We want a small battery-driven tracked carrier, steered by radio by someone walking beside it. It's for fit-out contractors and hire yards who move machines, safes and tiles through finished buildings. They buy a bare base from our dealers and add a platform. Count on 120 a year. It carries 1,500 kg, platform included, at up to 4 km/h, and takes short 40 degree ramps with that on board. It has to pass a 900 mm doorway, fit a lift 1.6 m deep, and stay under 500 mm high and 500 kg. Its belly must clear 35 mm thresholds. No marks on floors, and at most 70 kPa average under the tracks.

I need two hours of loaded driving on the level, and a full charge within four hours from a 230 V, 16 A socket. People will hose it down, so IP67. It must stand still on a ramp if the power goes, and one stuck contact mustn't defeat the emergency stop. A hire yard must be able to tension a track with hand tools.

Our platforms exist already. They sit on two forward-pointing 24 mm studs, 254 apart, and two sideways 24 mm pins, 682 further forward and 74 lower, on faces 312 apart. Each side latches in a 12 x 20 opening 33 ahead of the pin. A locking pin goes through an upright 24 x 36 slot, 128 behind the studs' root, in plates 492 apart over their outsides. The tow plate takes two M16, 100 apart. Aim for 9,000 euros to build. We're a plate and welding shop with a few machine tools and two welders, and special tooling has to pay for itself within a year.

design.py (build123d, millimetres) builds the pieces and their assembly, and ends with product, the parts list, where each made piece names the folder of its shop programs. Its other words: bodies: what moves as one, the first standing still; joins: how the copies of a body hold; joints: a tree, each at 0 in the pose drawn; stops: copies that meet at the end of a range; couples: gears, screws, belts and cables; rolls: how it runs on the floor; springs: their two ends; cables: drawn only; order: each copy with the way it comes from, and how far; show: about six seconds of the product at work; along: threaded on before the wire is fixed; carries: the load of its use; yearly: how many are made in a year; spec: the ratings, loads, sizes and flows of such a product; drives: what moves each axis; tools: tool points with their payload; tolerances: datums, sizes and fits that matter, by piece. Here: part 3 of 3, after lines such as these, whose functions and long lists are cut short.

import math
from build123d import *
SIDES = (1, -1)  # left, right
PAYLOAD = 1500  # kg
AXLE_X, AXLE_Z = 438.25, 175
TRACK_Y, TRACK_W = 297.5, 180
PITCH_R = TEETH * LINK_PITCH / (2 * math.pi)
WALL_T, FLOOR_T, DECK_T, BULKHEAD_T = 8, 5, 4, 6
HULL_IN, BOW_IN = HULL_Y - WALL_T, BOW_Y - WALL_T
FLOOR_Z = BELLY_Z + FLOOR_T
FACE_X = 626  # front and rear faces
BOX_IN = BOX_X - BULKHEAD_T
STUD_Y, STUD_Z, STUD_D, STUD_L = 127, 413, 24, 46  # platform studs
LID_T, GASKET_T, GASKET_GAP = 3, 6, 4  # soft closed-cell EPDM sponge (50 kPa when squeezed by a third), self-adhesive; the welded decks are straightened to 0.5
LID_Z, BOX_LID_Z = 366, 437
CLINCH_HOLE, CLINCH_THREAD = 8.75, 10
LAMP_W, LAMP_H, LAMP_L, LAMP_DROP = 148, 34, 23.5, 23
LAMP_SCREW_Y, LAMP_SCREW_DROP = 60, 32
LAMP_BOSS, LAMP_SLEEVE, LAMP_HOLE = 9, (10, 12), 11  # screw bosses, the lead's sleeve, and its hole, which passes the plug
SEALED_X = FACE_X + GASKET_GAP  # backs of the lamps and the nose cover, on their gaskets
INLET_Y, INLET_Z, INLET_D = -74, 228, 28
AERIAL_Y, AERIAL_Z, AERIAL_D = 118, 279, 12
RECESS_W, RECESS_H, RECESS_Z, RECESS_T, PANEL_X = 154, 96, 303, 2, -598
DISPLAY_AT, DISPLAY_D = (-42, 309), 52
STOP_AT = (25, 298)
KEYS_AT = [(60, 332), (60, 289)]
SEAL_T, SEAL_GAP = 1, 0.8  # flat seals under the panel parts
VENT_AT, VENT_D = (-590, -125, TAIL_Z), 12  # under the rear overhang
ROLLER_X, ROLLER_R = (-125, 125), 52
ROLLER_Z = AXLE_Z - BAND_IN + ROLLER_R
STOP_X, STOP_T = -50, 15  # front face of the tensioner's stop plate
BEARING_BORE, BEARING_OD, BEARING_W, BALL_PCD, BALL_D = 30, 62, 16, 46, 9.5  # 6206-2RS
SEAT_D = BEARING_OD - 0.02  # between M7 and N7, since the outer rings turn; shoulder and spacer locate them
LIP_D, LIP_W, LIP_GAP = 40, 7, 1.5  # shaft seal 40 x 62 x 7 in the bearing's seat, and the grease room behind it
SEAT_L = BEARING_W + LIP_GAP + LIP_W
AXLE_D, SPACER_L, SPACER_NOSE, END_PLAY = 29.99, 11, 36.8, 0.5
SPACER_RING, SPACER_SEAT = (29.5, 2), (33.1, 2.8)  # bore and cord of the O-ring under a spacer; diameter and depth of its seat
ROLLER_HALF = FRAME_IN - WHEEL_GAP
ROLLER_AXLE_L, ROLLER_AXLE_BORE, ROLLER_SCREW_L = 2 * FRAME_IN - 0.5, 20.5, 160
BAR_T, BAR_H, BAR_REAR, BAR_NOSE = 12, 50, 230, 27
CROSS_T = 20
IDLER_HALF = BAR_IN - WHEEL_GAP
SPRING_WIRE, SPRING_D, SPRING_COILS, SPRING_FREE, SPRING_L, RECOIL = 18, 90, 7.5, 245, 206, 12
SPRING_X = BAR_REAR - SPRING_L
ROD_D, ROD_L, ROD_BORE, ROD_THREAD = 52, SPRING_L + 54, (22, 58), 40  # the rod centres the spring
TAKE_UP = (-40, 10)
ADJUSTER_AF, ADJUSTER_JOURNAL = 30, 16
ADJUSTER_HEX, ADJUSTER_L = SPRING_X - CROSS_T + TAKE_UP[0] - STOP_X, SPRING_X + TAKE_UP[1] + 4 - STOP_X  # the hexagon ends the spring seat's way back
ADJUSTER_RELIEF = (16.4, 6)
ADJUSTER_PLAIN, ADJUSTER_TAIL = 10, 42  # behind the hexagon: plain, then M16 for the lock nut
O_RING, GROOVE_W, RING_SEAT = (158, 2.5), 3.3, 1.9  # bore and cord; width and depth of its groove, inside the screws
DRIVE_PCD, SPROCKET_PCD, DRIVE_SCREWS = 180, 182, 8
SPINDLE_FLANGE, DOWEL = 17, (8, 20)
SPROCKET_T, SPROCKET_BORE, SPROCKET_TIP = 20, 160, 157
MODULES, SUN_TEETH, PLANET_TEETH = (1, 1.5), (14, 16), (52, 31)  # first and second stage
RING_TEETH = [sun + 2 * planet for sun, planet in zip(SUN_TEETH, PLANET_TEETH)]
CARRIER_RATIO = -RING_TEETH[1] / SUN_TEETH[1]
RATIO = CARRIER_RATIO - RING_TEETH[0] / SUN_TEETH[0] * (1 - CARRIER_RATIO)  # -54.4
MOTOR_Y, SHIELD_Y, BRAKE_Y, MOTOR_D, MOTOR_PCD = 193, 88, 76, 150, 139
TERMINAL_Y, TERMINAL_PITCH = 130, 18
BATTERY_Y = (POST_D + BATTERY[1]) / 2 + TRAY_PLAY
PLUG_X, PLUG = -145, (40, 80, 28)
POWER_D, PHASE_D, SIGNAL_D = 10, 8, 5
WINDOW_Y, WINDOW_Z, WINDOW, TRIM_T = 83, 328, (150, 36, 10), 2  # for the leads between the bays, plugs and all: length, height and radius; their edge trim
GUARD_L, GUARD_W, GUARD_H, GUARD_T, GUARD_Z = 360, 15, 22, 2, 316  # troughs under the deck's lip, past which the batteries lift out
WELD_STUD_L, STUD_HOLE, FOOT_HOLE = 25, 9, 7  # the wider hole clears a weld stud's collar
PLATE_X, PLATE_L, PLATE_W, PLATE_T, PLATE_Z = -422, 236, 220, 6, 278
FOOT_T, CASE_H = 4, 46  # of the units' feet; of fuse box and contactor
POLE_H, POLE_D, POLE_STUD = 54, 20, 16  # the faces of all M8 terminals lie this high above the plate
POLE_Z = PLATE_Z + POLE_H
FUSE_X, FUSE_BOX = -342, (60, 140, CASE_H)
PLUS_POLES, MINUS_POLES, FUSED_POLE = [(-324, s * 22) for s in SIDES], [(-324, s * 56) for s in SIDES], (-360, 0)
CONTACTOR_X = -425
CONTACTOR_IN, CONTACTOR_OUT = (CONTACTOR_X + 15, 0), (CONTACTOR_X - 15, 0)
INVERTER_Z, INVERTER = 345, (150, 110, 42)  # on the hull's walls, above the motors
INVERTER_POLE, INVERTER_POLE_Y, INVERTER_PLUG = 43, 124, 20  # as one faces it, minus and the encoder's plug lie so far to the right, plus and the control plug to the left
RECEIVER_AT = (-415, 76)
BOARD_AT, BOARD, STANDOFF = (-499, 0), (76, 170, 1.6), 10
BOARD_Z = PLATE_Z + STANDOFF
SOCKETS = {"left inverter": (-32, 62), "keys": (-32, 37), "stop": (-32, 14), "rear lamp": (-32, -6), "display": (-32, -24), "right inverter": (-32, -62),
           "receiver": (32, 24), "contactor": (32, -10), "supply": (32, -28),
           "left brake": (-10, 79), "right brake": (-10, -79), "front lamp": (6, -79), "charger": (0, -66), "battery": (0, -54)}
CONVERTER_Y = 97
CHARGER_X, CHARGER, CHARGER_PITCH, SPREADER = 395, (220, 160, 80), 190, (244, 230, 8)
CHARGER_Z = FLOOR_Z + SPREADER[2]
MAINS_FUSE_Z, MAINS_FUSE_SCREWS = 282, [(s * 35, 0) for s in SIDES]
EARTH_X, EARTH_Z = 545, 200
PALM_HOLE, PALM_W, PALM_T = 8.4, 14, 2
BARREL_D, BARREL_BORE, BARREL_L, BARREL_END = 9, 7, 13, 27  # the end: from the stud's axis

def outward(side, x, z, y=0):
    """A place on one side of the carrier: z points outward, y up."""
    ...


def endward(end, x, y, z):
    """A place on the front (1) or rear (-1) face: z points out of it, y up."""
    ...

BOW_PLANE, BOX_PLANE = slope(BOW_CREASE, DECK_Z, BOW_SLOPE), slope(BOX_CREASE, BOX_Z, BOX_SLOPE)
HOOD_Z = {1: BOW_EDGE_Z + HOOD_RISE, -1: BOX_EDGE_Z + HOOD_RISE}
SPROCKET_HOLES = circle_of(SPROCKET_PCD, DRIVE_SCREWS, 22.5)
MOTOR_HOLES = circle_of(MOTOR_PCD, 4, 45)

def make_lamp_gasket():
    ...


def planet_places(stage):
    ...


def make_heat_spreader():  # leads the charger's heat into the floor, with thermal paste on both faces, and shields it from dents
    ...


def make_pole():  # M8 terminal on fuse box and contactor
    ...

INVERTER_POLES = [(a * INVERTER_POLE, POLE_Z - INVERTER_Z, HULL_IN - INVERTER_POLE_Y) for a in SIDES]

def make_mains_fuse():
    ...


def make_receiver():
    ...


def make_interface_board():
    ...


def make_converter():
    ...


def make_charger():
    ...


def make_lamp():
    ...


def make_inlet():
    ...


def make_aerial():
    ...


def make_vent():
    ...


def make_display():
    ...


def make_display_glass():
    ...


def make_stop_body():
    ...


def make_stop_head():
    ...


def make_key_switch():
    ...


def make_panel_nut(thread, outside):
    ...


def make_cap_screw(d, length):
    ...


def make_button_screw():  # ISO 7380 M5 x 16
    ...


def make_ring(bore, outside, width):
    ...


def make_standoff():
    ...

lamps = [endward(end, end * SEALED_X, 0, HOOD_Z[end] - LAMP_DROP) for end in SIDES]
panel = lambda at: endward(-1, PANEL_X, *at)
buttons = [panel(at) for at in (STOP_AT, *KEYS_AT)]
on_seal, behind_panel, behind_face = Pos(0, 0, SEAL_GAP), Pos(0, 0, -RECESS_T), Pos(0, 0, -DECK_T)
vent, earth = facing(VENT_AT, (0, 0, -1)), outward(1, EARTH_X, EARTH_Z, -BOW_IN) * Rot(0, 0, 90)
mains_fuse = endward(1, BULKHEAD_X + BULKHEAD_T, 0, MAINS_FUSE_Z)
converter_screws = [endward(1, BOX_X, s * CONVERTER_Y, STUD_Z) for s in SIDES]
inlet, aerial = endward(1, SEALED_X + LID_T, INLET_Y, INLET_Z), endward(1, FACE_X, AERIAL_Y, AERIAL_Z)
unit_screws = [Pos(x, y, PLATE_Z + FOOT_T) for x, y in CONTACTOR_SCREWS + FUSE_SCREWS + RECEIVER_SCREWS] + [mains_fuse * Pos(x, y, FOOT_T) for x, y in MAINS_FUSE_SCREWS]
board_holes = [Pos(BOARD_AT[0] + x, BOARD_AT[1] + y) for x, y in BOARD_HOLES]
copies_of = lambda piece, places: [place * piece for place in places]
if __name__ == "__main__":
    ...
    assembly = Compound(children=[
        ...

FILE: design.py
        *copies_of(make_pole(), [Pos(x, y, POLE_Z) for x, y in (CONTACTOR_IN, CONTACTOR_OUT)]),  # Contactor terminal
        *copies_of(make_pole(), [Pos(x, y, POLE_Z) for x, y in (*PLUS_POLES, *MINUS_POLES, FUSED_POLE)]),  # Fuse box terminal
        Pos(*RECEIVER_AT, PLATE_Z) * make_receiver(),  # Radio receiver-1
        mains_fuse * make_mains_fuse(),  # Mains fuse-1
        *copies_of(make_cap_screw(5, 12), unit_screws),  # Unit screw
        *copies_of(make_standoff(), [hole * Pos(0, 0, PLATE_Z) for hole in board_holes]),  # Standoff
        Pos(*BOARD_AT, BOARD_Z) * make_interface_board(),  # Interface board-1
        *copies_of(make_cap_screw(3, 6), [hole * Pos(0, 0, BOARD_Z + BOARD[2]) for hole in board_holes]),  # Board screw
        endward(-1, BOX_IN, 0, STUD_Z) * make_converter(),  # DC converter-1
        *copies_of(make_ring(7.4, 9, 1), converter_screws),  # Bonded seal ring
        *copies_of(make_ring(5.7, 7.4, 1.4), [place * Pos(0, 0, -0.2) for place in converter_screws]),  # Bonded seal lip
        *copies_of(make_button_screw(), [place * Pos(0, 0, 1) for place in converter_screws]),  # Converter screw
        Pos(CHARGER_X, 0, FLOOR_Z) * make_heat_spreader(),  # Heat spreader-1
        Pos(CHARGER_X, 0, CHARGER_Z) * make_charger(),  # Charger-1
        *copies_of(make_lamp_gasket(), [lamp * Pos(0, LAMP_DROP - LAMP_SCREW_DROP, -GASKET_GAP) for lamp in lamps]),  # Lamp gasket
        *copies_of(make_lamp(), lamps),  # LED lamp
        *copies_of(make_cap_screw(5, 16), [lamp * Pos(s * LAMP_SCREW_Y, LAMP_DROP - LAMP_SCREW_DROP, -GASKET_GAP - DECK_T) * Rot(180, 0, 0) for lamp in lamps for s in SIDES]),  # Lamp screw
        inlet * on_seal * make_inlet(),  # Charge inlet-1
        inlet * make_ring(INLET_D, 36, SEAL_T),  # Inlet seal-1
        inlet * Pos(0, 0, -LID_T - GASKET_GAP - DECK_T) * make_panel_nut(INLET_D, 38),  # Inlet nut-1
        aerial * on_seal * make_aerial(),  # Aerial-1
        aerial * behind_face * make_panel_nut(AERIAL_D, 19),  # Aerial nut-1
        vent * on_seal * make_vent(),  # Vent plug-1
        vent * behind_face * make_panel_nut(VENT_D, 19),  # Vent nut-1
        *copies_of(make_ring(12, 16, SEAL_T), [aerial, vent]),  # M12 seal
        panel(DISPLAY_AT) * on_seal * make_display(),  # Display-1
        panel(DISPLAY_AT) * on_seal * make_display_glass(),  # Display glass-1
        panel(DISPLAY_AT) * make_ring(DISPLAY_D, 60, SEAL_T),  # Display seal-1
        panel(DISPLAY_AT) * behind_panel * make_panel_nut(DISPLAY_D, 61),  # Display nut-1
        buttons[0] * on_seal * make_stop_body(),  # Emergency stop button body-1
        buttons[0] * on_seal * make_stop_head(),  # Emergency stop button head-1
        *copies_of(make_key_switch(), [place * on_seal for place in buttons[1:]]),  # Key switch
        *copies_of(make_ring(22, 26, SEAL_T), buttons),  # Panel seal
        *copies_of(make_panel_nut(22, 29), [place * behind_panel for place in buttons]),  # Panel nut
    ])


# The product


def named(name, *numbers):
    return [f"{name}-{k}" for k in numbers]


def every(name, count):
    return named(name, *range(1, count + 1))


def share(name, count, k):
    """The k-th lot (from 1) of count copies."""
    return named(name, *range((k - 1) * count + 1, k * count + 1))


def put(copies, way=None, travel=None):
    copies = [copies] if isinstance(copies, str) else copies
    return {"put": copies, **({"from": list(way), "travel": travel} if way else {})}


def carry(copies, *moves):
    """A step whose way in has several straight moves, listed from the place outward."""
    return {**put(copies), "path": [list(move) for move in moves]}


def made(name, material, finish, **more):
    return {name: {"folder": name.lower().replace(" ", "_"), "material": material, "finish": finish, **more}}


def bought(name, what, material=None, finish=None, grams=None, threads=None):
    given = {"bought": what, "material": material, "finish": finish, "grams": grams, "threads": threads}
    return {name: {key: value for key, value in given.items() if value}}


def thread(d, pitch, start, end, male=False):
    return {"male": male, "d": d, "pitch": pitch, "from": list(start), "to": list(end)}


def cable(d, finish, *corners):
    """A cable along these corners, each rounded to 3.5 diameters."""
    corners, radius = [Vector(corner) for corner in corners], 3.5 * d
    ways = [(b - a).normalized() for a, b in zip(corners, corners[1:])]
    points = [(corners[0], ways[0])]
    for corner, before, after in zip(corners[1:], ways, ways[1:]):
        half = math.radians(before.get_angle(after)) / 2
        reach, middle = radius * math.tan(half), corner + (after - before).normalized() * radius * (1 / math.cos(half) - 1)
        points += [(corner - before * reach, before), *[(middle, (before + after).normalized())] * (half > 0.4), (corner + after * reach, after)]
    points.append((corners[-1], ways[-1]))
    return {"d": d, "finish": finish, "through": [["chassis", [round(v, 2) for v in at], [round(v, 4) for v in way]] for at, way in points]}


def socket(name, z, shift=0):
    """The last two corners of a lead that runs at height z, and drops into its socket on the interface board."""
    x, y = BOARD_AT[0] + SOCKETS[name][0], BOARD_AT[1] + SOCKETS[name][1] + shift
    return (x, y, z), (x, y, BOARD_Z + BOARD[2] + 1)


S355, S235, C45 = "structural steel S355", "mild steel S235", "steel C45"
BLACK, RED, ZINC = "#1b1b1c paint", "#b5121f paint", "zinc steel"
GEAR_STEEL, BEARING_STEEL = "case-hardening steel 16MnCr5", "bearing steel 100Cr6"
REDUCER = "planetary hub reducer 54:1, two stages, 1500 N m, oil filled"
MOTOR = "brushless motor 48 V 2.2 kW S2 60 min, 7 N m rated at 3000 rpm, 25 N m peak, 4000 rpm at most, IP67, with spring-applied brake 25 N m 24 V and encoder"
WHEEL_BEARING = "ball bearing 6206-2RS C3, 30 x 62 x 16"
TRACK = "rubber track 180 x 72 x 37, non-marking, with steel core bars and cords"
STOP_BUTTON = "emergency stop button 22 mm, 40 mm head, twist release, 2 NC, IP67"
DISPLAY = "round CAN battery display 52 mm, 24 V 1 W, IP67"
CONTACTOR = "sealed contactor 48 V 250 A with precharge resistor, coil 24 V 4 W"
FUSES = "sealed fuse box 58 V with plus and minus bars: 150 A, 50 A and 10 A fuses"
RING_TERMINAL = "crimp ring terminal M6, blue, 1.5-2.5 mm2"
BONDED_SEAL = "bonded seal M5, 5.7 x 9 x 1, nitrile"
FORE, AFT, ABOVE, BELOW = (1, 0, 0), (-1, 0, 0), (0, 0, 1), (0, 0, -1)
LEFT, RIGHT = (0, 1, 0), (0, -1, 0)
SIDE_NAMES = ((1, 1, "left"), (2, -1, "right"))  # number of the copy, sign of y, name

# Cap screws are class 10.9. The small screws and set screws are set with medium thread locker too, which also seals the hitch screws.
# The roller screws clamp hollow axles, and are tightened to 200 N m only.
# The adjusters, the rails and the room behind each wheel seal are greased.
pieces = {}

for entry in (
    *[made(name, S355, BLACK) for name in ("Floor", "Hull wall", "Bow wall", "Shoulder strip", "Box front", "Corner doubler", "Bulkhead", "Main deck", "Box deck", "Drive ring", "Hitch pad", "Tray rib",
                                           "Platform stud", "Platform pin", "Platform catch", "Left frame shell", "Right frame shell", "Frame plate",
                                           "End plate", "Outrigger", "Stop plate", "Cover tab", "Roller boss", "Access cover", "Yoke bar", "Cross head")],
    *[made(name, S235, BLACK) for name in ("Left lock bracket", "Right lock bracket", "Lamp hood", "Panel recess", "Recess cheek", "Battery tray", "Clamp post", "Plate bar", "Cable guard",
                                           "Upper rail", "Lower rail", "Front skid", "Rear skid")],
    *[made(name, S235, RED) for name in ("Middle lid", "Bow lid", "Box lid")], made("Nose cover", S355, RED),
    *[made(name, "foam", "black rubber") for name in ("Middle gasket", "Bow gasket", "Box gasket", "Nose gasket", "Lamp gasket", "Clamp pad")],
    made("Battery pad", "rubber EPDM", "black rubber"), made("Gasket stop", S235, ZINC),
    *[made(name, C45, ZINC) for name in ("Roller axle", "Idler axle", "Adjuster screw")],
    made("Roller", C45, BLACK), made("Idler", "ductile iron", BLACK), made("Sprocket", "wear steel 450 HB", BLACK), made("Spacer", "stainless steel 304", "stainless steel"), made("Load plate", "stainless steel 304", "stainless steel"),
    *[made(name, S355, ZINC) for name in ("Spring seat", "Spring rod", "Battery clamp")], made("Recoil spring", "spring steel", BLACK),
    *[made(name, "aluminium 6061-T6", "aluminium") for name in ("Electronics plate", "Heat spreader")],
    made("Track slide", "HDPE", "black plastic"), made("Busbar", "copper", "tin"), made("Interface board", "FR4", "green"),

    bought("Weld stud", f"weld stud M6 x {WELD_STUD_L}, ISO 13918 PT, steel 4.8, copper plated", S235, "copper plated steel", 5, [thread(6, 1, (0, 0, 2), (0, 0, WELD_STUD_L), True)]),
    bought("Clinch nut", "blind self-clinching nut M6, closed end, hardened and zinc plated", "bolt steel 23MnB4", ZINC, 7, [thread(6, 1, (0, 0, -0.9), (0, 0, CLINCH_THREAD))]),
    *[bought(f"M{d} washer", f"ISO7089 M{d}") for d in (5, 6, 8, 16, 20)],
    bought("Large washer", "large washer ISO7093 M6, 18 x 1.6, zinc steel", S235, ZINC, 3),
    *[{name: {"bought": f"ISO4762 {size}", "finish": ZINC}} for name, size in (
        ("Hitch screw", "M16x25"), ("Cover screw", "M6x20"), ("Fixing screw", "M6x16"), ("Roller screw, thread lock", f"M20x{ROLLER_SCREW_L}"), ("Clamp screw", "M8x20"),
        ("Sprocket screw, thread lock", "M10x35"), ("Drive screw, thread lock", "M10x30"), ("Motor screw, thread lock", "M6x20"), ("Unit screw", "M5x12"), ("Lamp screw", "M5x16"),
        ("Slide screw", "M5x12"), ("Board screw", "M3x6"))],
    bought("Adjuster lock nut", "ISO7040 M16"), bought("Spring nut", "ISO7040 M20"), bought("Drive dowel", "ISO2338 {}x{}".format(*DOWEL)),
    bought("Converter screw", "ISO7380 M5x16", finish=ZINC), bought("Axle set screw", "ISO4026 M6x12"), bought("Stud nut", "ISO7040 M6"),
    bought("Terminal nut", "serrated flange nut M8, class 8, zinc plated, DIN 6923", "bolt steel 23MnB4", ZINC, 7.9, [thread(8, 1.25, (0, 0, 0), (0, 0, 8))]),
    bought("Cable lug", "bare ring terminal 25 mm2, M8", "copper, tinned", "tin", 6.6),
    bought("Wheel seal", f"rotary shaft seal {LIP_D} x {BEARING_OD} x {LIP_W}, type AS, nbr", "rubber NBR", "black rubber", 27),
    *[bought(f"{name} O-ring", "ORING {}x{}".format(*size), "rubber NBR") for name, size in (("Drive", O_RING), ("Spacer", SPACER_RING))],
    *[bought(f"{name} seal", f"flat sealing washer {size} x {SEAL_T}, EPDM", "rubber EPDM", "black rubber")
      for name, size in (("Inlet", "28 x 36"), ("M12", "12 x 16"), ("Display", "52 x 60"), ("Panel", "22 x 26"))],
    bought("Bonded seal ring", BONDED_SEAL, S235, ZINC, 0.2), bought("Bonded seal lip", BONDED_SEAL, "rubber NBR", "black rubber", 0.03),
    bought("Edge trim", "grommet strip for 6 mm plate, EPDM, cut to length", "rubber EPDM", "black rubber", 12),
    bought("Earth terminal", RING_TERMINAL, "copper, tinned", "tin", 1.06), bought("Earth terminal sleeve", RING_TERMINAL, "pvc", "blue plastic", 0.09),
    bought("Standoff", "hexagon board spacer M3 x 10 with stud, brass", "brass C360", "brass", 2,
           [thread(3, 0.5, (0, 0, 0), (0, 0, -6), True), thread(3, 0.5, (0, 0, STANDOFF), (0, 0, STANDOFF - 7))]),
    bought("Wheel bearing inner ring", WHEEL_BEARING, BEARING_STEEL, "ground steel", 65), bought("Wheel bearing outer ring", WHEEL_BEARING, BEARING_STEEL, "ground steel", 135),
    bought("Left track", TRACK, "rubber NR", "#d4d3ca rubber", 26000), bought("Right track", TRACK, "rubber NR", "#d4d3ca rubber", 26000),

    bought("Reducer spindle", REDUCER, "ductile iron", BLACK, 5900, [thread(6, 1, (x, y, MOTOR_Y), (x, y, MOTOR_Y + 16)) for x, y in MOTOR_HOLES]),
    bought("Reducer hub", REDUCER, "ductile iron", BLACK, 6500, [thread(10, 1.5, (x, y, TRACK_Y - SPROCKET_T / 2), (x, y, 270)) for x, y in SPROCKET_HOLES]),
    bought("Reducer ring gear", REDUCER, "alloy steel 42CrMo4", BLACK, 1400), bought("Reducer cap", REDUCER, "ductile iron", BLACK, 1500),
    bought("Hub taper roller bearing outer ring", REDUCER, BEARING_STEEL, "ground steel", 290), bought("Hub taper roller bearing inner ring", REDUCER, BEARING_STEEL, "ground steel", 590),
    bought("Hub face seal", REDUCER, "rubber NBR", "black rubber", 120), bought("Input shaft seal", REDUCER, "rubber NBR", "black rubber", 6), bought("Spindle nut", REDUCER, C45, "steel", 150),
    *[bought(name, REDUCER, GEAR_STEEL, "steel", grams) for name, grams in (("Fixed carrier", 670), ("Turning carrier", 590), ("First planet", 160), ("Second planet", 200), ("Sun shaft", 200))],
    bought("Motor housing", MOTOR, "aluminium A356", "aluminium", 1500), bought("Motor end shield", MOTOR, "aluminium A356", "aluminium", 380),
    bought("Motor stator", MOTOR, "electrical steel M270-35A", "steel", 2300), bought("Motor winding", MOTOR, "copper", "copper", 1200), bought("Motor rotor", MOTOR, C45, "steel", 2400),
    bought("Motor bearing inner ring", MOTOR, BEARING_STEEL, "ground steel", 36), bought("Motor bearing outer ring", MOTOR, BEARING_STEEL, "ground steel", 70),
    bought("Brake body", MOTOR, C45, ZINC, 3000), bought("Brake disc", MOTOR, C45, "steel", 300),
    bought("Encoder ring", MOTOR, "stainless steel 430", "steel", 100), bought("Encoder reader", MOTOR, "PA6-GF30", "black plastic", 80),

    bought("Battery module", "lithium battery module 48 V 60 Ah, IP67, with 125 A fuse, protection board, thermistors and CAN", "aluminium 5052-H32", "#3d4a57 paint", 28000),
    bought("Inverter", "motor controller 48 V, 80 A, 250 A peak, on a cold plate, CAN, safe torque off, IP67", "aluminium A380", "dark grey paint", 1300,
           [thread(8, 1.25, (x, y, z), (x, y + POLE_STUD, z), True) for x, y, z in INVERTER_POLES]),
    bought("Main contactor", CONTACTOR, "PBT-GF30 V0", "black plastic", 360), bought("Fuse box", FUSES, "PBT-GF30 V0", "#c8641e plastic", 370),
    *[bought(f"{name} terminal", unit, "copper, tinned", "tin", 30, [thread(8, 1.25, (0, 0, 0), (0, 0, POLE_STUD), True)]) for name, unit in (("Contactor", CONTACTOR), ("Fuse box", FUSES))],
    bought("Mains fuse", "sealed fuse holder 230 V with 16 A fuse, 10 x 38, IP67", "PBT-GF30 V0", "grey plastic", 70),
    bought("Radio receiver", "radio remote receiver 24 V 3 W, CAN, with two monitored stop relays and socket for a remote aerial, IP67", "PA6-GF30", "#d9b21c plastic", 280),
    bought("DC converter", "DC converter 48 V to 24 V 150 W, IP67", "aluminium 6063-T6", "aluminium", 480, [thread(5, 0.8, (s * CONVERTER_Y, 0, 0), (s * CONVERTER_Y, 0, 14)) for s in SIDES]),
    bought("Charger", "sealed battery charger 230 V to 48 V 40 A, 95 % efficient, on a cold plate, with drive lock-out, IP67", "aluminium A380", "aluminium", 4200),
    bought("LED lamp", "LED light bar 24 V 9 W, IP67", "aluminium A380", "#c9cacb plastic", 260,
           [thread(5, 0.8, (s * LAMP_SCREW_Y, LAMP_DROP - LAMP_SCREW_DROP, -GASKET_GAP), (s * LAMP_SCREW_Y, LAMP_DROP - LAMP_SCREW_DROP, 15)) for s in SIDES]),
    bought("Charge inlet", "mains inlet 230 V 16 A with sealed flap, IP67", "PA6-GF30 V0", "black plastic", 60, [thread(INLET_D, 1.5, (0, 0, -1), (0, 0, -20), True)]),
    bought("Inlet nut", "panel nut M28 x 1.5", "PA6", "black plastic", 4, [thread(INLET_D, 1.5, (0, 0, 0), (0, 0, -6))]),
    bought("Aerial", "dome aerial 2.4 GHz, M12 stud, IP67", "ASA", "black plastic", 15, [thread(AERIAL_D, 1, (0, 0, -1), (0, 0, -12), True)]),
    bought("Vent plug", "pressure-equalising vent plug with membrane, M12 x 1, IP67", "PA6", "black plastic", 3, [thread(VENT_D, 1, (0, 0, -1), (0, 0, -12), True)]),
    *[bought(f"{name} nut", "panel nut M12 x 1", "brass C360", "nickel", 6, [thread(12, 1, (0, 0, 0), (0, 0, -6))]) for name in ("Aerial", "Vent")],
    bought("Display", DISPLAY, "PC", "#c4c4c8 plastic", 80, [thread(DISPLAY_D, 1.5, (0, 0, -1), (0, 0, -20), True)]), bought("Display glass", DISPLAY, "PC", "#1414e6 plastic", 1),
    bought("Display nut", "panel nut M52 x 1.5", "PA6", "black plastic", 6, [thread(DISPLAY_D, 1.5, (0, 0, 0), (0, 0, -6))]),
    bought("Emergency stop button body", STOP_BUTTON, "PA6", "grey plastic", 42, [thread(22, 1.5, (0, 0, -0.5), (0, 0, -13), True)]),
    bought("Emergency stop button head", STOP_BUTTON, "PA6", "#d8262b plastic", 14),
    bought("Key switch", "panel key switch 22 mm, 2 positions, 1 NO, with key, IP67", "zinc", "#9a9d9e paint", 70, [thread(22, 1.5, (0, 0, -0.5), (0, 0, -13), True)]),
    bought("Panel nut", "panel nut M22 x 1.5", "PA6", "grey plastic", 4, [thread(22, 1.5, (0, 0, 0), (0, 0, -6))]),
):
    pieces.update(entry)

pieces["Edge trim"]["flexible"] = True
pieces["Adjuster screw"]["threads"] = [thread(20, 2.5, (0, 0, ADJUSTER_HEX + ADJUSTER_RELIEF[1]), (0, 0, ADJUSTER_L), True),
                                       thread(ADJUSTER_JOURNAL, 2, (0, 0, -ADJUSTER_PLAIN), (0, 0, -ADJUSTER_TAIL), True)]
pieces["Spring seat"]["threads"] = [thread(20, 2.5, (0, 0, 0), (0, 0, CROSS_T))]
pieces["Spring rod"]["threads"] = [thread(20, 2.5, (0, 0, ROD_L - ROD_THREAD), (0, 0, ROD_L), True)]

# MAG fillets, continuous and watertight round the hull. The upper rails are plug welded too; the weld studs go on by capacitor discharge.
welds = [("Floor-1", copy) for copy in (*every("Hull wall", 2), *every("Bow wall", 2), "Box front-1", "Bulkhead-1", "Hitch pad-1", *every("Tray rib", 2), *share("Weld stud", 4, 2))]
welds += [("Battery tray-1", copy) for copy in (*every("Tray rib", 2), *every("Clamp post", 2))]
welds += [("Nose cover-1", stud) for stud in every("Weld stud", 3)] + [("Bow wall-2", "Weld stud-4")]
welds += [(plate, cheek) for plate in ("Panel recess-1", "Box deck-1") for cheek in every("Recess cheek", 2)]
welds += [("Main deck-1", "Lamp hood-1"), ("Box deck-1", "Lamp hood-2"), ("Box deck-1", "Panel recess-1"), ("Main deck-1", "Bulkhead-1")]
welds += [(deck, plate) for deck in ("Main deck-1", "Box deck-1") for plate in ("Box front-1", "Floor-1")]
glued = [(pad, "Battery tray-1") for pad in every("Battery pad", 2)] + list(zip(every("Clamp pad", 2), every("Battery clamp", 2)))
glued += [("Middle gasket-1", "Main deck-1"), ("Bow gasket-1", "Main deck-1"), ("Box gasket-1", "Box deck-1"), ("Load plate-1", "Box deck-1")]
bodies, joints, couples, drives_list, stops, presses, springs_list = {"chassis": []}, [], [], [], [], [], []
hull_sides, side_groups, side_steps = [], [], []
for n, s, side in SIDE_NAMES:
    one = lambda *names: [f"{name}-{n}" for name in names]
    out, inward = (0, s, 0), (0, -s, 0)
    wall, bow, plate = one("Hull wall", "Bow wall", "Frame plate")
    shell, bracket, track = (f"{side.title()} {name}-1" for name in ("frame shell", "lock bracket", "track"))
    outer, inner = (2 * n - 1, 2 * n)[::s]  # of two copies across a track frame
    ties, inverter_studs = [*one("End plate", "Outrigger"), *share("Roller boss", 2, n)], share("Weld stud", 4, 2 + n)
    welds += [(wall, copy) for copy in (*one("Shoulder strip", "Drive ring", "Cable guard", "Corner doubler"), bracket, "Box front-1", "Bulkhead-1", "Main deck-1", "Box deck-1",
                                        *every("Plate bar", 2), *every("Tray rib", 2), *ties, *inverter_studs)]
    welds += [(bow, copy) for copy in (*one("Shoulder strip", "Platform pin", "Platform catch"), "Main deck-1")] + [("Box front-1", copy) for copy in one("Platform stud", "Corner doubler")]
    welds += [one("Platform stud", "Corner doubler"), ("Box deck-1", f"Corner doubler-{n}"), *[(plate, f"Shoulder strip-{n}") for plate in ("Floor-1", "Main deck-1")]]
    welds += [(shell, copy) for copy in (plate, *one("End plate", "Outrigger", "Stop plate"), f"Upper rail-{outer}", f"Lower rail-{outer}", *share("Cover tab", 2, n),
                                         *share("Front skid", 2, n), *share("Rear skid", 2, n))]
    welds += [(plate, copy) for copy in (*ties, f"Stop plate-{n}", f"Upper rail-{inner}", f"Lower rail-{inner}")]
    welds += [(f"Outrigger-{n}", rail) for rail in share("Upper rail", 2, n)] + [(f"Cross head-{n}", bar) for bar in share("Yoke bar", 2, n)] + [one("Spring seat", "Spring rod")]
    presses.append(one("Drive dowel", "Drive ring"))

    # Drive
    centre = [-AXLE_X, s * TRACK_Y, AXLE_Z]
    hinge = lambda name, at, on="chassis", axis=LEFT, **more: joints.append({"name": f"{side} {name}", "type": "hinge", "on": on, "moves": f"{side} {name}", "at": list(at), "axis": list(axis), **more})
    geared = lambda name, ratio, *between: couples.append({"follows": f"{side} {name}", "drive": f"{side} sprocket", "ratio": ratio, "between": list(between), "unit": True})
    bodies[f"{side} sprocket"] = [*one("Sprocket", "Reducer hub", "Reducer ring gear", "Reducer cap", "Hub face seal"), *share("Hub taper roller bearing outer ring", 2, n),
                                  *share("Sprocket screw, thread lock", DRIVE_SCREWS, n)]
    bodies[f"{side} rotor"] = [*one("Motor rotor", "Brake disc", "Encoder ring", "Sun shaft"), *share("Motor bearing inner ring", 2, n)]
    bodies[f"{side} carrier"] = one("Turning carrier")
    for name in ("sprocket", "rotor", "carrier"):
        hinge(name, centre)
    geared("rotor", RATIO, *one("Sun shaft", "Reducer cap"))
    geared("carrier", CARRIER_RATIO, *one("Turning carrier", "Reducer ring gear"))
    for stage, title in enumerate(("First planet", "Second planet")):
        for k, planet in enumerate(share(title, 3, n)):
            name = f"{title.lower()} {k + 1}"
            bodies[f"{side} {name}"] = [planet]
            at = outward(s, -AXLE_X, AXLE_Z) * planet_places(stage)[k]
            hinge(name, at.position, "chassis" if stage else f"{side} carrier")
            geared(name, RING_TEETH[stage] / PLANET_TEETH[stage] * (1 if stage else 1 - CARRIER_RATIO), planet, f"Reducer ring gear-{n}")
    # At 90 % efficiency each track pulls 2.3 kN for an hour, and 8.1 kN for half a minute. With the payload it takes 0.6 kN on the level, 6.6 kN up 40 degrees and
    # up to 7.5 kN to turn on dry concrete; the inverters watch the windings' heat. Top speed is 4 km/h, at 3,800 rpm. Each brake holds 1,360 N m, 1.5 times what 40 degrees ask.
    drives_list.append({"joint": f"{side} sprocket", "by": one("Motor stator", "Motor rotor"), "rated": 340, "peak": 1220, "speed": 418, "brake": True})

    # Tensioner, idler and rollers. The lock nut clamps the stop plate against the adjuster's hexagon; it is slackened half a turn to set the track.
    wheels = [(f"{end} roller", f"Roller-{k}", f"Roller axle-{k}", k, [x, s * TRACK_Y, ROLLER_Z]) for k, (end, x) in enumerate(zip(("rear", "front"), ROLLER_X), 2 * n - 1)]
    wheels.append(("idler", f"Idler-{n}", f"Idler axle-{n}", 4 + n, [AXLE_X, s * TRACK_Y, AXLE_Z]))
    bodies[f"{side} adjuster"] = one("Adjuster screw")
    bodies[f"{side} lock nut"] = one("Adjuster lock nut")
    bodies[f"{side} spring rod"] = [*one("Spring seat", "Spring rod", "Recoil spring", "Spring nut"), f"M20 washer-{4 + n}"]
    bodies[f"{side} yoke"] = [*one("Cross head", "Idler axle"), *share("Yoke bar", 2, n), *share("Axle set screw", 2, n),
                              *[copy for name in ("Wheel bearing inner ring", "Spacer", "Spacer O-ring") for copy in share(name, 2, 4 + n)]]
    hinge("adjuster", [STOP_X, s * TRACK_Y, AXLE_Z], axis=FORE, range=[-360 * mm / 2.5 for mm in TAKE_UP[::-1]], after={f"{side} lock nut": 180},
          holds_by=one("Adjuster screw", "Stop plate"))
    joints.append({"name": f"{side} lock nut", "type": "screw", "on": f"{side} adjuster", "moves": f"{side} lock nut", "at": [STOP_X, s * TRACK_Y, AXLE_Z], "axis": list(AFT), "pitch": 2,
                   "range": [0, 360 * (ADJUSTER_TAIL - STOP_T - 2) / 2], "comes_out": True})
    seat, head = ([x, s * TRACK_Y, AXLE_Z] for x in (SPRING_X, BAR_REAR))
    joints.append({"name": f"{side} tension", "type": "slide", "on": "chassis", "moves": f"{side} spring rod", "at": seat, "axis": list(FORE), "range": list(TAKE_UP)})
    joints.append({"name": f"{side} recoil", "type": "slide", "on": f"{side} spring rod", "moves": f"{side} yoke", "at": head, "axis": list(FORE), "range": [-RECOIL, 0]})
    couples.append({"follows": f"{side} tension", "drive": f"{side} adjuster", "ratio": -2.5 / 360, "between": one("Spring seat", "Adjuster screw")})
    springs_list.append({"copy": f"Recoil spring-{n}", "from": [f"{side} spring rod", seat], "to": [f"{side} yoke", head]})
    stops += [{"joint": f"{side} tension", "at": TAKE_UP[0], "between": one("Spring seat", "Adjuster screw")},
              {"joint": f"{side} recoil", "at": -RECOIL, "between": one("Cross head", "Spring rod")}, {"joint": f"{side} recoil", "at": 0, "between": [f"Cross head-{n}", f"M20 washer-{4 + n}"]}]
    for name, wheel, axle, k, at in wheels:
        rings, seals = list(zip(share("Wheel bearing inner ring", 2, k), share("Wheel bearing outer ring", 2, k))), share("Wheel seal", 2, k)
        bodies[f"{side} {name}"] = [wheel, rings[0][1], rings[1][1], *seals]
        hinge(name, at, f"{side} yoke" if name == "idler" else "chassis")
        couples.append({"follows": f"{side} {name}", "drive": f"{side} sprocket", "between": [wheel, f"Sprocket-{n}"], "belt": track})  # the rollers only roll on the track's lower run
        presses += [[wheel, copy] for copy in (rings[0][1], rings[1][1], *seals)]
        steps = [put(wheel), put(list(rings[0]), out, 30), put(list(rings[1]), inward, 30), *[put(axle, out, 140)] * (name != "idler")]
        for seal, spacer, ring, way in zip(seals, share("Spacer", 2, k), share("Spacer O-ring", 2, k), (out, inward)):
            side_groups.append({"group": spacer.lower(), "steps": [put(spacer), put(ring, [-v for v in way], 10)]})
            steps += [put(seal, way, 20), put(f"@{spacer.lower()}", way, 20)]
        side_groups.append({"group": f"{side} {name}", "steps": steps})

    side_groups += [
        {"group": f"{side} bow wall", "steps": [put(bow), put(f"Platform pin-{n}", out, 20), put(f"Platform catch-{n}", out, 50), *[put("Weld stud-4", inward, 20)] * (s < 0)]},
        {"group": f"{side} frame plate", "steps": [put(plate), put(share("Roller boss", 2, n), inward, 20), put(f"Outrigger-{n}", inward, 150),
                                                   put([f"Upper rail-{inner}", f"Lower rail-{inner}"], FORE, 370)]},
        {"group": f"{side} frame", "steps": [
            put(shell), put([f"Upper rail-{outer}", f"Lower rail-{outer}"], inward, 150), put(share("Cover tab", 2, n), inward, 150), put(f"Stop plate-{n}", inward, 150),
            put(f"@{side} frame plate", inward, 150), put(f"End plate-{n}", AFT, 30), put(share("Front skid", 2, n) + share("Rear skid", 2, n), ABOVE, 30)]},
        {"group": f"{side} wall", "steps": [put(wall), put(f"Drive ring-{n}", out, 20), put(f"@{side} frame", out, 30), put([f"Cable guard-{n}", *inverter_studs], inward, 30)]},
        {"group": f"{side} spring rod", "steps": [put(f"Spring seat-{n}"), put(f"Spring rod-{n}", FORE, 20), put(f"Recoil spring-{n}", FORE, 275)]},
        {"group": f"{side} yoke", "steps": [
            put(f"Cross head-{n}"), put(f"Yoke bar-{2 * n - 1}", RIGHT, 30), put(f"Yoke bar-{2 * n}", LEFT, 30), put(f"@{side} spring rod", AFT, 70),
            put(f"M20 washer-{4 + n}", FORE, 230), put(f"Spring nut-{n}", FORE, 230), put(f"@{side} idler", ABOVE, 200), put(f"Idler axle-{n}", out, 140), put(share("Axle set screw", 2, n), FORE, 20)]},
        {"group": f"{side} drive", "steps": [
            put([copy for name, entry in pieces.items() if entry.get("bought") == REDUCER for copy in share(name, 3 if "planet" in name else 2 if "bearing" in name else 1, n)]),
            put([copy for name, entry in pieces.items() if entry.get("bought") == MOTOR for copy in share(name, 2 if "bearing" in name else 1, n)], inward, 40),
            put(share("Motor screw, thread lock", 4, n), inward, 130)]}]
    hull_sides += [put(f"@{side} bow wall", out, 80), put(f"@{side} wall", out, 80), put(f"Shoulder strip-{n}", (1, s, 0), 30)]
    side_steps += [
        put(f"Adjuster screw-{n}", FORE, 800), *[carry(copy, (-50, 0, 0), (0, 0, -170)) for copy in (f"M16 washer-{2 + n}", f"Adjuster lock nut-{n}")],
        put(f"@{side} yoke", FORE, 705),  # over the last of its way it is drawn in by turning the adjuster
        put(f"@{side} rear roller", BELOW, 120), put(f"@{side} front roller", BELOW, 120), put(share("M20 washer", 2, n), out, 20), put(share("Roller screw, thread lock", 2, n), out, 170),
        put(f"Track slide-{n}", ABOVE, 200), put(share("M5 washer", 3, n), ABOVE, 200), put(share("Slide screw", 3, n), ABOVE, 200),
        put(one("Drive dowel", "Drive O-ring"), out, 200), put(f"@{side} drive", out, 400), put(share("Drive screw, thread lock", DRIVE_SCREWS, n), out, 200),
        put(f"Sprocket-{n}", out, 110), put(share("Sprocket screw, thread lock", DRIVE_SCREWS, n), out, 120),
        {"put": [track], "in_place": "wound"},  # the endless track is levered on with the idler drawn back, and then tensioned
        put(f"Access cover-{n}", out, 80), put(share("Large washer", 2, 6 + n), out, 20), put(share("Cover screw", 2, 6 + n), out, 25),
        *[carry(copies, (0, -90 * s, 0), (0, 0, 170)) for copies in (f"Inverter-{n}", share("M6 washer", 4, 2 + n), share("Stud nut", 4, 2 + n))]]

BOW_UP, BOX_UP = tuple(BOW_PLANE.z_dir), tuple(BOX_PLANE.z_dir)
LID_LOTS = ((range(1, 7), ABOVE), (range(7, 9), BOW_UP), (range(9, 11), ABOVE), (range(11, 13), BOX_UP))
presses += [[f"Clinch nut-{k}", "Main deck-1" if k < 9 else "Box deck-1"] for k in range(1, 13)]  # clinched: the deck flows into an undercut of the shank, which is drawn plain

clinched = [put(named("Clinch nut", *lot), [-v for v in way], 8) for lot, way in LID_LOTS]

# Between these steps each drive ring is faced and bored on its bare wall, the weldments are coated before anything is screwed on, and the cables are laid
order = [
    *side_groups,
    {"group": "main deck", "steps": [put("Main deck-1"), *clinched[:2], put("Lamp hood-1", FORE, 80)]},
    {"group": "recess", "steps": [put("Panel recess-1"), put("Recess cheek-1", LEFT, 20), put("Recess cheek-2", RIGHT, 20)]},
    {"group": "box deck", "steps": [put("Box deck-1"), *clinched[2:], put("@recess", FORE, 200), put("Lamp hood-2", AFT, 80)]},
    {"group": "nose cover", "steps": [put("Nose cover-1"), put(every("Weld stud", 3), AFT, 20)]},
    {"group": "electronics", "steps": [
        put("Electronics plate-1"), put(["Main contactor-1", *every("Contactor terminal", 2)], ABOVE, 30), put(["Fuse box-1", *every("Fuse box terminal", 5)], ABOVE, 30),
        put("Radio receiver-1", ABOVE, 30), put(every("Unit screw", 6), ABOVE, 90), put("Busbar-1", ABOVE, 30),
        put(named("Terminal nut", 10, 11), ABOVE, 30), put(every("Standoff", 6), ABOVE, 20), put("Interface board-1", ABOVE, 70), put(every("Board screw", 6), ABOVE, 20)]},
    *[{"group": f"clamp {n}", "steps": [put(f"Battery clamp-{n}"), put(f"Clamp pad-{n}", BELOW, 20)]} for n in (1, 2)],
    put("Floor-1"), put("Hitch pad-1", FORE, 30), put([*every("Tray rib", 2), *share("Weld stud", 4, 2)], ABOVE, 30), put("Battery tray-1", ABOVE, 30), put(every("Clamp post", 2), ABOVE, 30),
    put(["Box front-1", "Bulkhead-1"], ABOVE, 30), put(every("Corner doubler", 2), AFT, 20), *hull_sides, put(every("Plate bar", 2), ABOVE, 200),
    put("@main deck", ABOVE, 300), put(every("Platform stud", 2), FORE, 20), put("@box deck", AFT, 380), put("Left lock bracket-1", LEFT, 60), put("Right lock bracket-1", RIGHT, 60),
    *side_steps,
    put(every("M16 washer", 2), AFT, 20), put(every("Hitch screw", 2), AFT, 35),
    *[put(f"{name}-{n}", way, 40) for name in ("Lamp gasket", "LED lamp") for n, way in ((1, FORE), (2, AFT))],
    carry(named("Lamp screw", 1, 2), (-120, 0, 0), (0, 0, 120)), carry(named("Lamp screw", 3, 4), (120, 0, 0), (0, 0, 120)),
    put("Nose gasket-1", FORE, 30), put(named("Gasket stop", 13, 14, 15), FORE, 30), put("@nose cover", FORE, 30),
    *[carry(copies, (-130, 0, 0), (0, 0, 250)) for copies in (every("M6 washer", 3), every("Stud nut", 3))],
    *[carry(copy, (0, 80, 0), (-60, 0, 0), (0, 0, 250)) for copy in ("M8 washer-1", ["Earth terminal-1", "Earth terminal sleeve-1"], "M6 washer-4", "Stud nut-4")],
    put(["Inlet seal-1", "M12 seal-1"], FORE, 20), put(["Charge inlet-1", "Aerial-1"], FORE, 50), carry(["Inlet nut-1", "Aerial nut-1"], (-130, 0, 0), (0, -18, 0), (0, 0, 250)),
    put("M12 seal-2", BELOW, 20), put("Vent plug-1", BELOW, 20), carry("Vent nut-1", (0, 0, 50), (70, 0, 0), (0, 0, 200)), put(["Display seal-1", *every("Panel seal", 3)], AFT, 40),
    put(["Display-1", "Display glass-1"], AFT, 80), put(["Emergency stop button body-1", "Emergency stop button head-1"], AFT, 90), put(every("Key switch", 2), AFT, 80), put("Load plate-1", AFT, 30),
    carry(["Display nut-1", *every("Panel nut", 3)], (70, 0, 0), (0, 0, 200)),
    carry(share("Edge trim", 2, 1), (-50, 0, 0), (0, 0, 150)), carry(share("Edge trim", 2, 2), (-80, 0, 0), (0, 0, 150)),
    *[put(copies, ABOVE, 330) for copies in ("Heat spreader-1", "Charger-1", share("M6 washer", 4, 2), share("Stud nut", 4, 2))],
    *[carry(copies, (45, 0, 0), (0, 0, 120)) for copies in ("Mains fuse-1", named("Unit screw", 7, 8))],
    carry("DC converter-1", (-60, 0, 0), (0, 0, 70)), put(every("Bonded seal ring", 2) + every("Bonded seal lip", 2), FORE, 25), put(every("Converter screw", 2), FORE, 25),
    *[put(copies, ABOVE, 170) for copies in ("@electronics", share("M6 washer", 4, 5), every("Fixing screw", 4), named("Cable lug", *range(5, 10)))],
    carry(every("Cable lug", 4), (0, 0, 30), (-20, 0, 0), (0, 0, 140)), put(named("Cable lug", 10, 11, 12), ABOVE, 170), put(every("Terminal nut", 9), ABOVE, 170),
    put(every("Battery pad", 2), ABOVE, 330), put(every("Battery module", 2), ABOVE, 330), put("@clamp 1", ABOVE, 60), put("@clamp 2", ABOVE, 60), put(every("Clamp screw", 2), ABOVE, 60),
    put(["Middle gasket-1", "Bow gasket-1", "Box gasket-1"], ABOVE, 30), *[put(named("Gasket stop", *lot), way, 25) for lot, way in LID_LOTS],
    carry("Middle lid-1", (0, 0, 20), (50, 0, 0), (0, 0, 100)), put(["Bow lid-1", "Box lid-1"], ABOVE, 60),
    *[put(named(name, *lot), way, 25) for name in ("Large washer", "Cover screw") for lot, way in LID_LOTS],
]

# Rails
#   48 V, 92 A rated: two battery modules, each behind a 125 A fuse of its own, by 25 mm2 to the plus and minus bars of the fuse box. From the plus bar through the 150 A main fuse,
#     the busbar and the main contactor, by 25 mm2 to each inverter; from the minus bar straight to them. The inverters keep to 200 A together for half a minute, and to 120 A on one module.
#     The 48 V side is insulated from the hull.
#   48 V, 40 A: the charger, through a silicone lead of 2 x 6 mm2 and a 50 A fuse. It locks the drives out over CAN.
#   230 V, 10 A: the inlet, by 3 x 1.5 mm2 with the 16 A mains fuse in the live core, to the charger. A second earth lead runs from the inlet to the hull's own stud.
#   24 V, 6 A: the DC converter, behind a 10 A fuse, to the interface board, which makes 5 V for its gate drivers, and 3.3 V for its controller and the CAN transceiver.
# Loads and inputs
#   Each motor: its inverter, 250 A peak, by three phase leads of 16 mm2. Its encoder and thermistor: the inverter's encoder plug, 5 V.
#   Each brake (24 V, 1 A), the contactor's coil (0.2 A) and each lamp (0.4 A): a low-side switch on the interface board, and a lead from its socket.
#   Hot motors: warned by the inverters over CAN before the torque fades, the board stops the carrier, sets the brakes and holds them until the motors have cooled.
#   First stop channel: one contact of the stop button and one stop relay of the receiver, in series, feed the contactor's coil and both brakes.
#   Second stop channel: the other contact and the other relay, in series, feed the inverters' safe torque off, and enable the switches of contactor and brakes.
#   Key switches: one wakes the batteries, the other is an input of the board. Display, receiver, inverters, batteries and charger: the board's CAN bus.
# Heat: the inverters give theirs to the hull's walls, the motors to their reducers, the charger to the floor; plain plates keep it from the batteries.
# The leads come ready made, and are tied down along their way. Those without a lug end in a keyed plug, which is drawn as part of its unit or left out
RED_LEAD, BLACK_LEAD, GREY_LEAD, PHASE_LEAD, EARTH_LEAD = "red rubber", "black rubber", "grey rubber", "orange rubber", "green rubber"
PLUG_REAR, CHARGER_TOP, FUSE_PLUG_Z = PLUG_X - PLUG[0] / 2, CHARGER_Z + CHARGER[2], PLATE_Z + 24
LOWER_Z, UPPER_Z = (POLE_Z + k * PALM_T + BARREL_D / 2 for k in (0, 1))  # of the leads in lugs that lie on a terminal, and on another lug
INVERTER_LUG_Y, INVERTER_PLUG_Y, INVERTER_PLUG_Z = INVERTER_POLE_Y - BARREL_END, HULL_IN - INVERTER[2] + 2, INVERTER_Z + INVERTER[1] / 2 + 6
LAMP_LEAD_X, LAMP_LEAD_Z = SEALED_X - LAMP_SLEEVE[1], {end: z - LAMP_SCREW_DROP for end, z in HOOD_Z.items()}
PANEL_SEAT, INLET_BACK, MAINS_FUSE_LOW = PANEL_X - SEAL_GAP, SEALED_X + LID_T + SEAL_GAP - 40, MAINS_FUSE_Z - 17
CONVERTER_BACK, LANE_Y, WINDOW_END = BOX_IN - 26, HULL_IN - GUARD_W / 2 + 1, WINDOW_Y + WINDOW[0] / 2 - 12


def through_bay(side, z):
    """The corners of a lead from the bulkhead's window to the box front's; between them it lies in its cable guard."""
    return [(x, side * y, z) for x, y in ((235, WINDOW_END), (190, LANE_Y), (-200, LANE_Y), (-245, WINDOW_END))]


cables = [
    cable(8, BLACK_LEAD, (INLET_BACK, INLET_Y, INLET_Z + 4), (480, INLET_Y, INLET_Z + 4), (380, -15, INLET_Z + 4), (268, -15, INLET_Z + 4), (268, -15, MAINS_FUSE_LOW)),
    cable(8, BLACK_LEAD, (268, 15, MAINS_FUSE_LOW), (268, 15, 225), (310, 15, 180), (310, 15, CHARGER_TOP)),
    cable(3.5, EARTH_LEAD, (INLET_BACK, INLET_Y, INLET_Z - 6), (565, INLET_Y, INLET_Z - 6), (EARTH_X, -110, EARTH_Z - 55), (EARTH_X, 3.6 - BOW_IN, EARTH_Z - 55), (EARTH_X, 3.6 - BOW_IN, EARTH_Z - 21.5)),
    cable(POWER_D, RED_LEAD, (325, 65, CHARGER_TOP), (325, 65, 324), (325, WINDOW_END, 324), *through_bay(1, 324), (-280, WINDOW_END, 324), (FUSE_X, WINDOW_END, FUSE_PLUG_Z),
          (FUSE_X, FUSE_BOX[1] / 2, FUSE_PLUG_Z)),
    cable(SIGNAL_D, BLACK_LEAD, (FACE_X + SEAL_GAP - 12, AERIAL_Y, AERIAL_Z), (560, AERIAL_Y, AERIAL_Z), (380, AERIAL_Y, 334), (300, WINDOW_END, 334), *through_bay(1, 334),
          (-290, WINDOW_END, 334), (-345, 100, 322), (-368, 100, 298), (RECEIVER_AT[0] + 28, 100, 298)),
    cable(7, RED_LEAD, (FUSE_X, -FUSE_BOX[1] / 2, FUSE_PLUG_Z), (FUSE_X, -96, FUSE_PLUG_Z), (FUSE_X, -96, 405), (CONVERTER_BACK, -96, 405)),
    cable(6, RED_LEAD, (CONVERTER_BACK, -39, 405), (-400, -39, 405), *socket("supply", 405)),
    cable(SIGNAL_D, GREY_LEAD, (PLUG_X, BATTERY_Y - PLUG[1] / 2, LOWER_Z), (PLUG_X, PLUG[1] / 2 - BATTERY_Y, LOWER_Z)),
    cable(SIGNAL_D, GREY_LEAD, (PLUG_REAR, -116, LOWER_Z), (-290, -116, LOWER_Z), (-330, -116, 385), (-385, -72, 385), *socket("battery", 385)),
    cable(SIGNAL_D, GREY_LEAD, (325, -65, CHARGER_TOP), (325, -65, 331), (325, -WINDOW_END, 331), *through_bay(-1, 331), (-295, -WINDOW_END, 331), (-335, -125, 378), (-388, -81, 378),
          *socket("charger", 378)),
    cable(SIGNAL_D, BLACK_LEAD, (LAMP_LEAD_X, 0, LAMP_LEAD_Z[1]), (580, 0, LAMP_LEAD_Z[1]), (400, -120, 322), (300, -WINDOW_END, 322), *through_bay(-1, 322), (-302, -WINDOW_END, 322),
          (-342, -132, 370), (-391, -90, 370), *socket("front lamp", 370)),
    cable(SIGNAL_D, BLACK_LEAD, (-LAMP_LEAD_X, 0, LAMP_LEAD_Z[-1]), (-580, 0, LAMP_LEAD_Z[-1]), *socket("rear lamp", LAMP_LEAD_Z[-1])),
    cable(SIGNAL_D, GREY_LEAD, (PANEL_SEAT + 36, -58, DISPLAY_AT[1]), (-544, -58, DISPLAY_AT[1]), (-544, -58, 350), *socket("display", 350)),
    cable(SIGNAL_D, GREY_LEAD, (PANEL_SEAT + 32, STOP_AT[0], STOP_AT[1] + 11), (PANEL_SEAT + 32, STOP_AT[0], 350), *socket("stop", 350)),
    cable(4, GREY_LEAD, (PANEL_SEAT + 38, *KEYS_AT[0]), (-546, *KEYS_AT[0]), (-546, KEYS_AT[0][0], 362), *socket("keys", 362, -2.5)),
    cable(4, GREY_LEAD, (PANEL_SEAT + 38, *KEYS_AT[1]), (-544, *KEYS_AT[1]), (-541, 70, 325), (-541, 70, 345), *socket("keys", 345, 2.5)),
    cable(4, BLACK_LEAD, (CONTACTOR_X, -16, PLATE_Z + CASE_H), (CONTACTOR_X, -16, 368), *socket("contactor", 368)),
    cable(6, GREY_LEAD, (RECEIVER_AT[0] - 10, 90, PLATE_Z + 32), (RECEIVER_AT[0] - 10, 90, 368), *socket("receiver", 368)),
]
for n, s, side in SIDE_NAMES:
    for (x, y), finish, start in ((PLUS_POLES[n - 1], RED_LEAD, 56), (MINUS_POLES[n - 1], BLACK_LEAD, 90)):
        cables.append(cable(POWER_D, finish, *[(*at, LOWER_Z) for at in ((PLUG_REAR, s * start), (-185, s * start), (-240, y), (x + BARREL_END, y))]))
    plus, minus, (x, y), z = -AXLE_X - s * INVERTER_POLE, -AXLE_X + s * INVERTER_POLE, MINUS_POLES[n - 1], (LOWER_Z, UPPER_Z)[n - 1]
    cables.append(cable(POWER_D, RED_LEAD, (CONTACTOR_OUT[0], s * BARREL_END, z), (CONTACTOR_OUT[0], s * 52, z), (plus, s * 72, LOWER_Z), (plus, s * INVERTER_LUG_Y, LOWER_Z)))
    arch = [(x - 40, y, UPPER_Z), (x - 90, y, UPPER_Z + 22)] * (s < 0)  # on the right it crosses the plus lead
    cables.append(cable(POWER_D, BLACK_LEAD, (x - BARREL_END, y, UPPER_Z), *arch, (minus, y, LOWER_Z), (minus, s * INVERTER_LUG_Y, LOWER_Z)))
    for x in (-AXLE_X - TERMINAL_PITCH, -AXLE_X, -AXLE_X + TERMINAL_PITCH):
        cables.append(cable(PHASE_D, PHASE_LEAD, (x, s * TERMINAL_Y, INVERTER_Z + 20), (x, s * TERMINAL_Y, AXLE_Z + 70)))
    control, encoder = -AXLE_X - s * INVERTER_PLUG, -AXLE_X + s * INVERTER_PLUG
    cables.append(cable(6, GREY_LEAD, (control, s * INVERTER_PLUG_Y, INVERTER_PLUG_Z), (control, s * 100, INVERTER_PLUG_Z), *socket(f"{side} inverter", INVERTER_PLUG_Z)))
    cables.append(cable(SIGNAL_D, GREY_LEAD, (-AXLE_X, s * 17, AXLE_Z + 49), (-AXLE_X, s * 17, 264), (encoder, s * 117, 264), (encoder, s * 117, INVERTER_PLUG_Z),
                        (encoder, s * INVERTER_PLUG_Y, INVERTER_PLUG_Z)))
    cables.append(cable(SIGNAL_D, BLACK_LEAD, (-AXLE_X, s * 50, AXLE_Z + 63), (-AXLE_X, s * 50, 256), (-503, s * 118, 256), (-503, s * 118, 345), *socket(f"{side} brake", 345)))


def run_to(mm, seconds):
    turn = round(math.degrees(mm / PITCH_R), 1)
    return {"move": {"roll": mm, "left sprocket": turn, "right sprocket": turn}, "seconds": seconds}

product = {
    "name": "Battery-electric tracked load carrier",
    "yearly": 120,
    "pieces": pieces,
    "bodies": bodies,
    "joins": [[a, b, "weld"] for a, b in welds] + [[a, b, "press"] for a, b in presses] + [[a, b, "glue"] for a, b in glued],
    "joints": joints,
    "stops": stops,
    "couples": couples,
    "springs": springs_list,
    "drives": drives_list,
    "rolls": {"along": list(FORE), "wheels": []},
    "tools": [{"on": "Middle lid-1", "at": [0, 0, LID_Z], "payload_kg": PAYLOAD}],  # the load stands above this point on an optional platform, which rests on the studs and pins
    "carries": [{"on": [*every("Platform stud", 2), *every("Platform pin", 2)], "newtons": round(9.81 * PAYLOAD)}],
    "cables": cables,
    "order": order,
    "show": [{"light": True, "seconds": 0.5}, run_to(1200, 2.5), run_to(-300, 2.5), run_to(0, 1)],
    "tolerances": {
        **{name: {"general": "ISO 2768-mK", "features": [{"at": [SEAT_D / 2, 0, s * (half - SEAT_L + BEARING_W / 2)], "size": "JS7", "ra": 1.6} for s in SIDES]}
           for name, half in (("Roller", ROLLER_HALF), ("Idler", IDLER_HALF))},
        **{name: {"general": "ISO 2768-mK", "features": [{"at": [AXLE_D / 2, 0, 0], "size": "js6", "ra": 0.8}]} for name in ("Roller axle", "Idler axle")},
        "Spacer": {"general": "ISO 2768-mK", "features": [{"at": [LIP_D / 2, 0, SPACER_L / 2], "size": "h9", "ra": 0.4}]}},
    "spec": {"size": [1390, 775, None], "grams": 380000,
             "volts": 48, "watts": 4400, "ip": 67, "use": "vehicle, outdoor", "celsius": [-20, 45]},  # the temperatures are an estimate
}
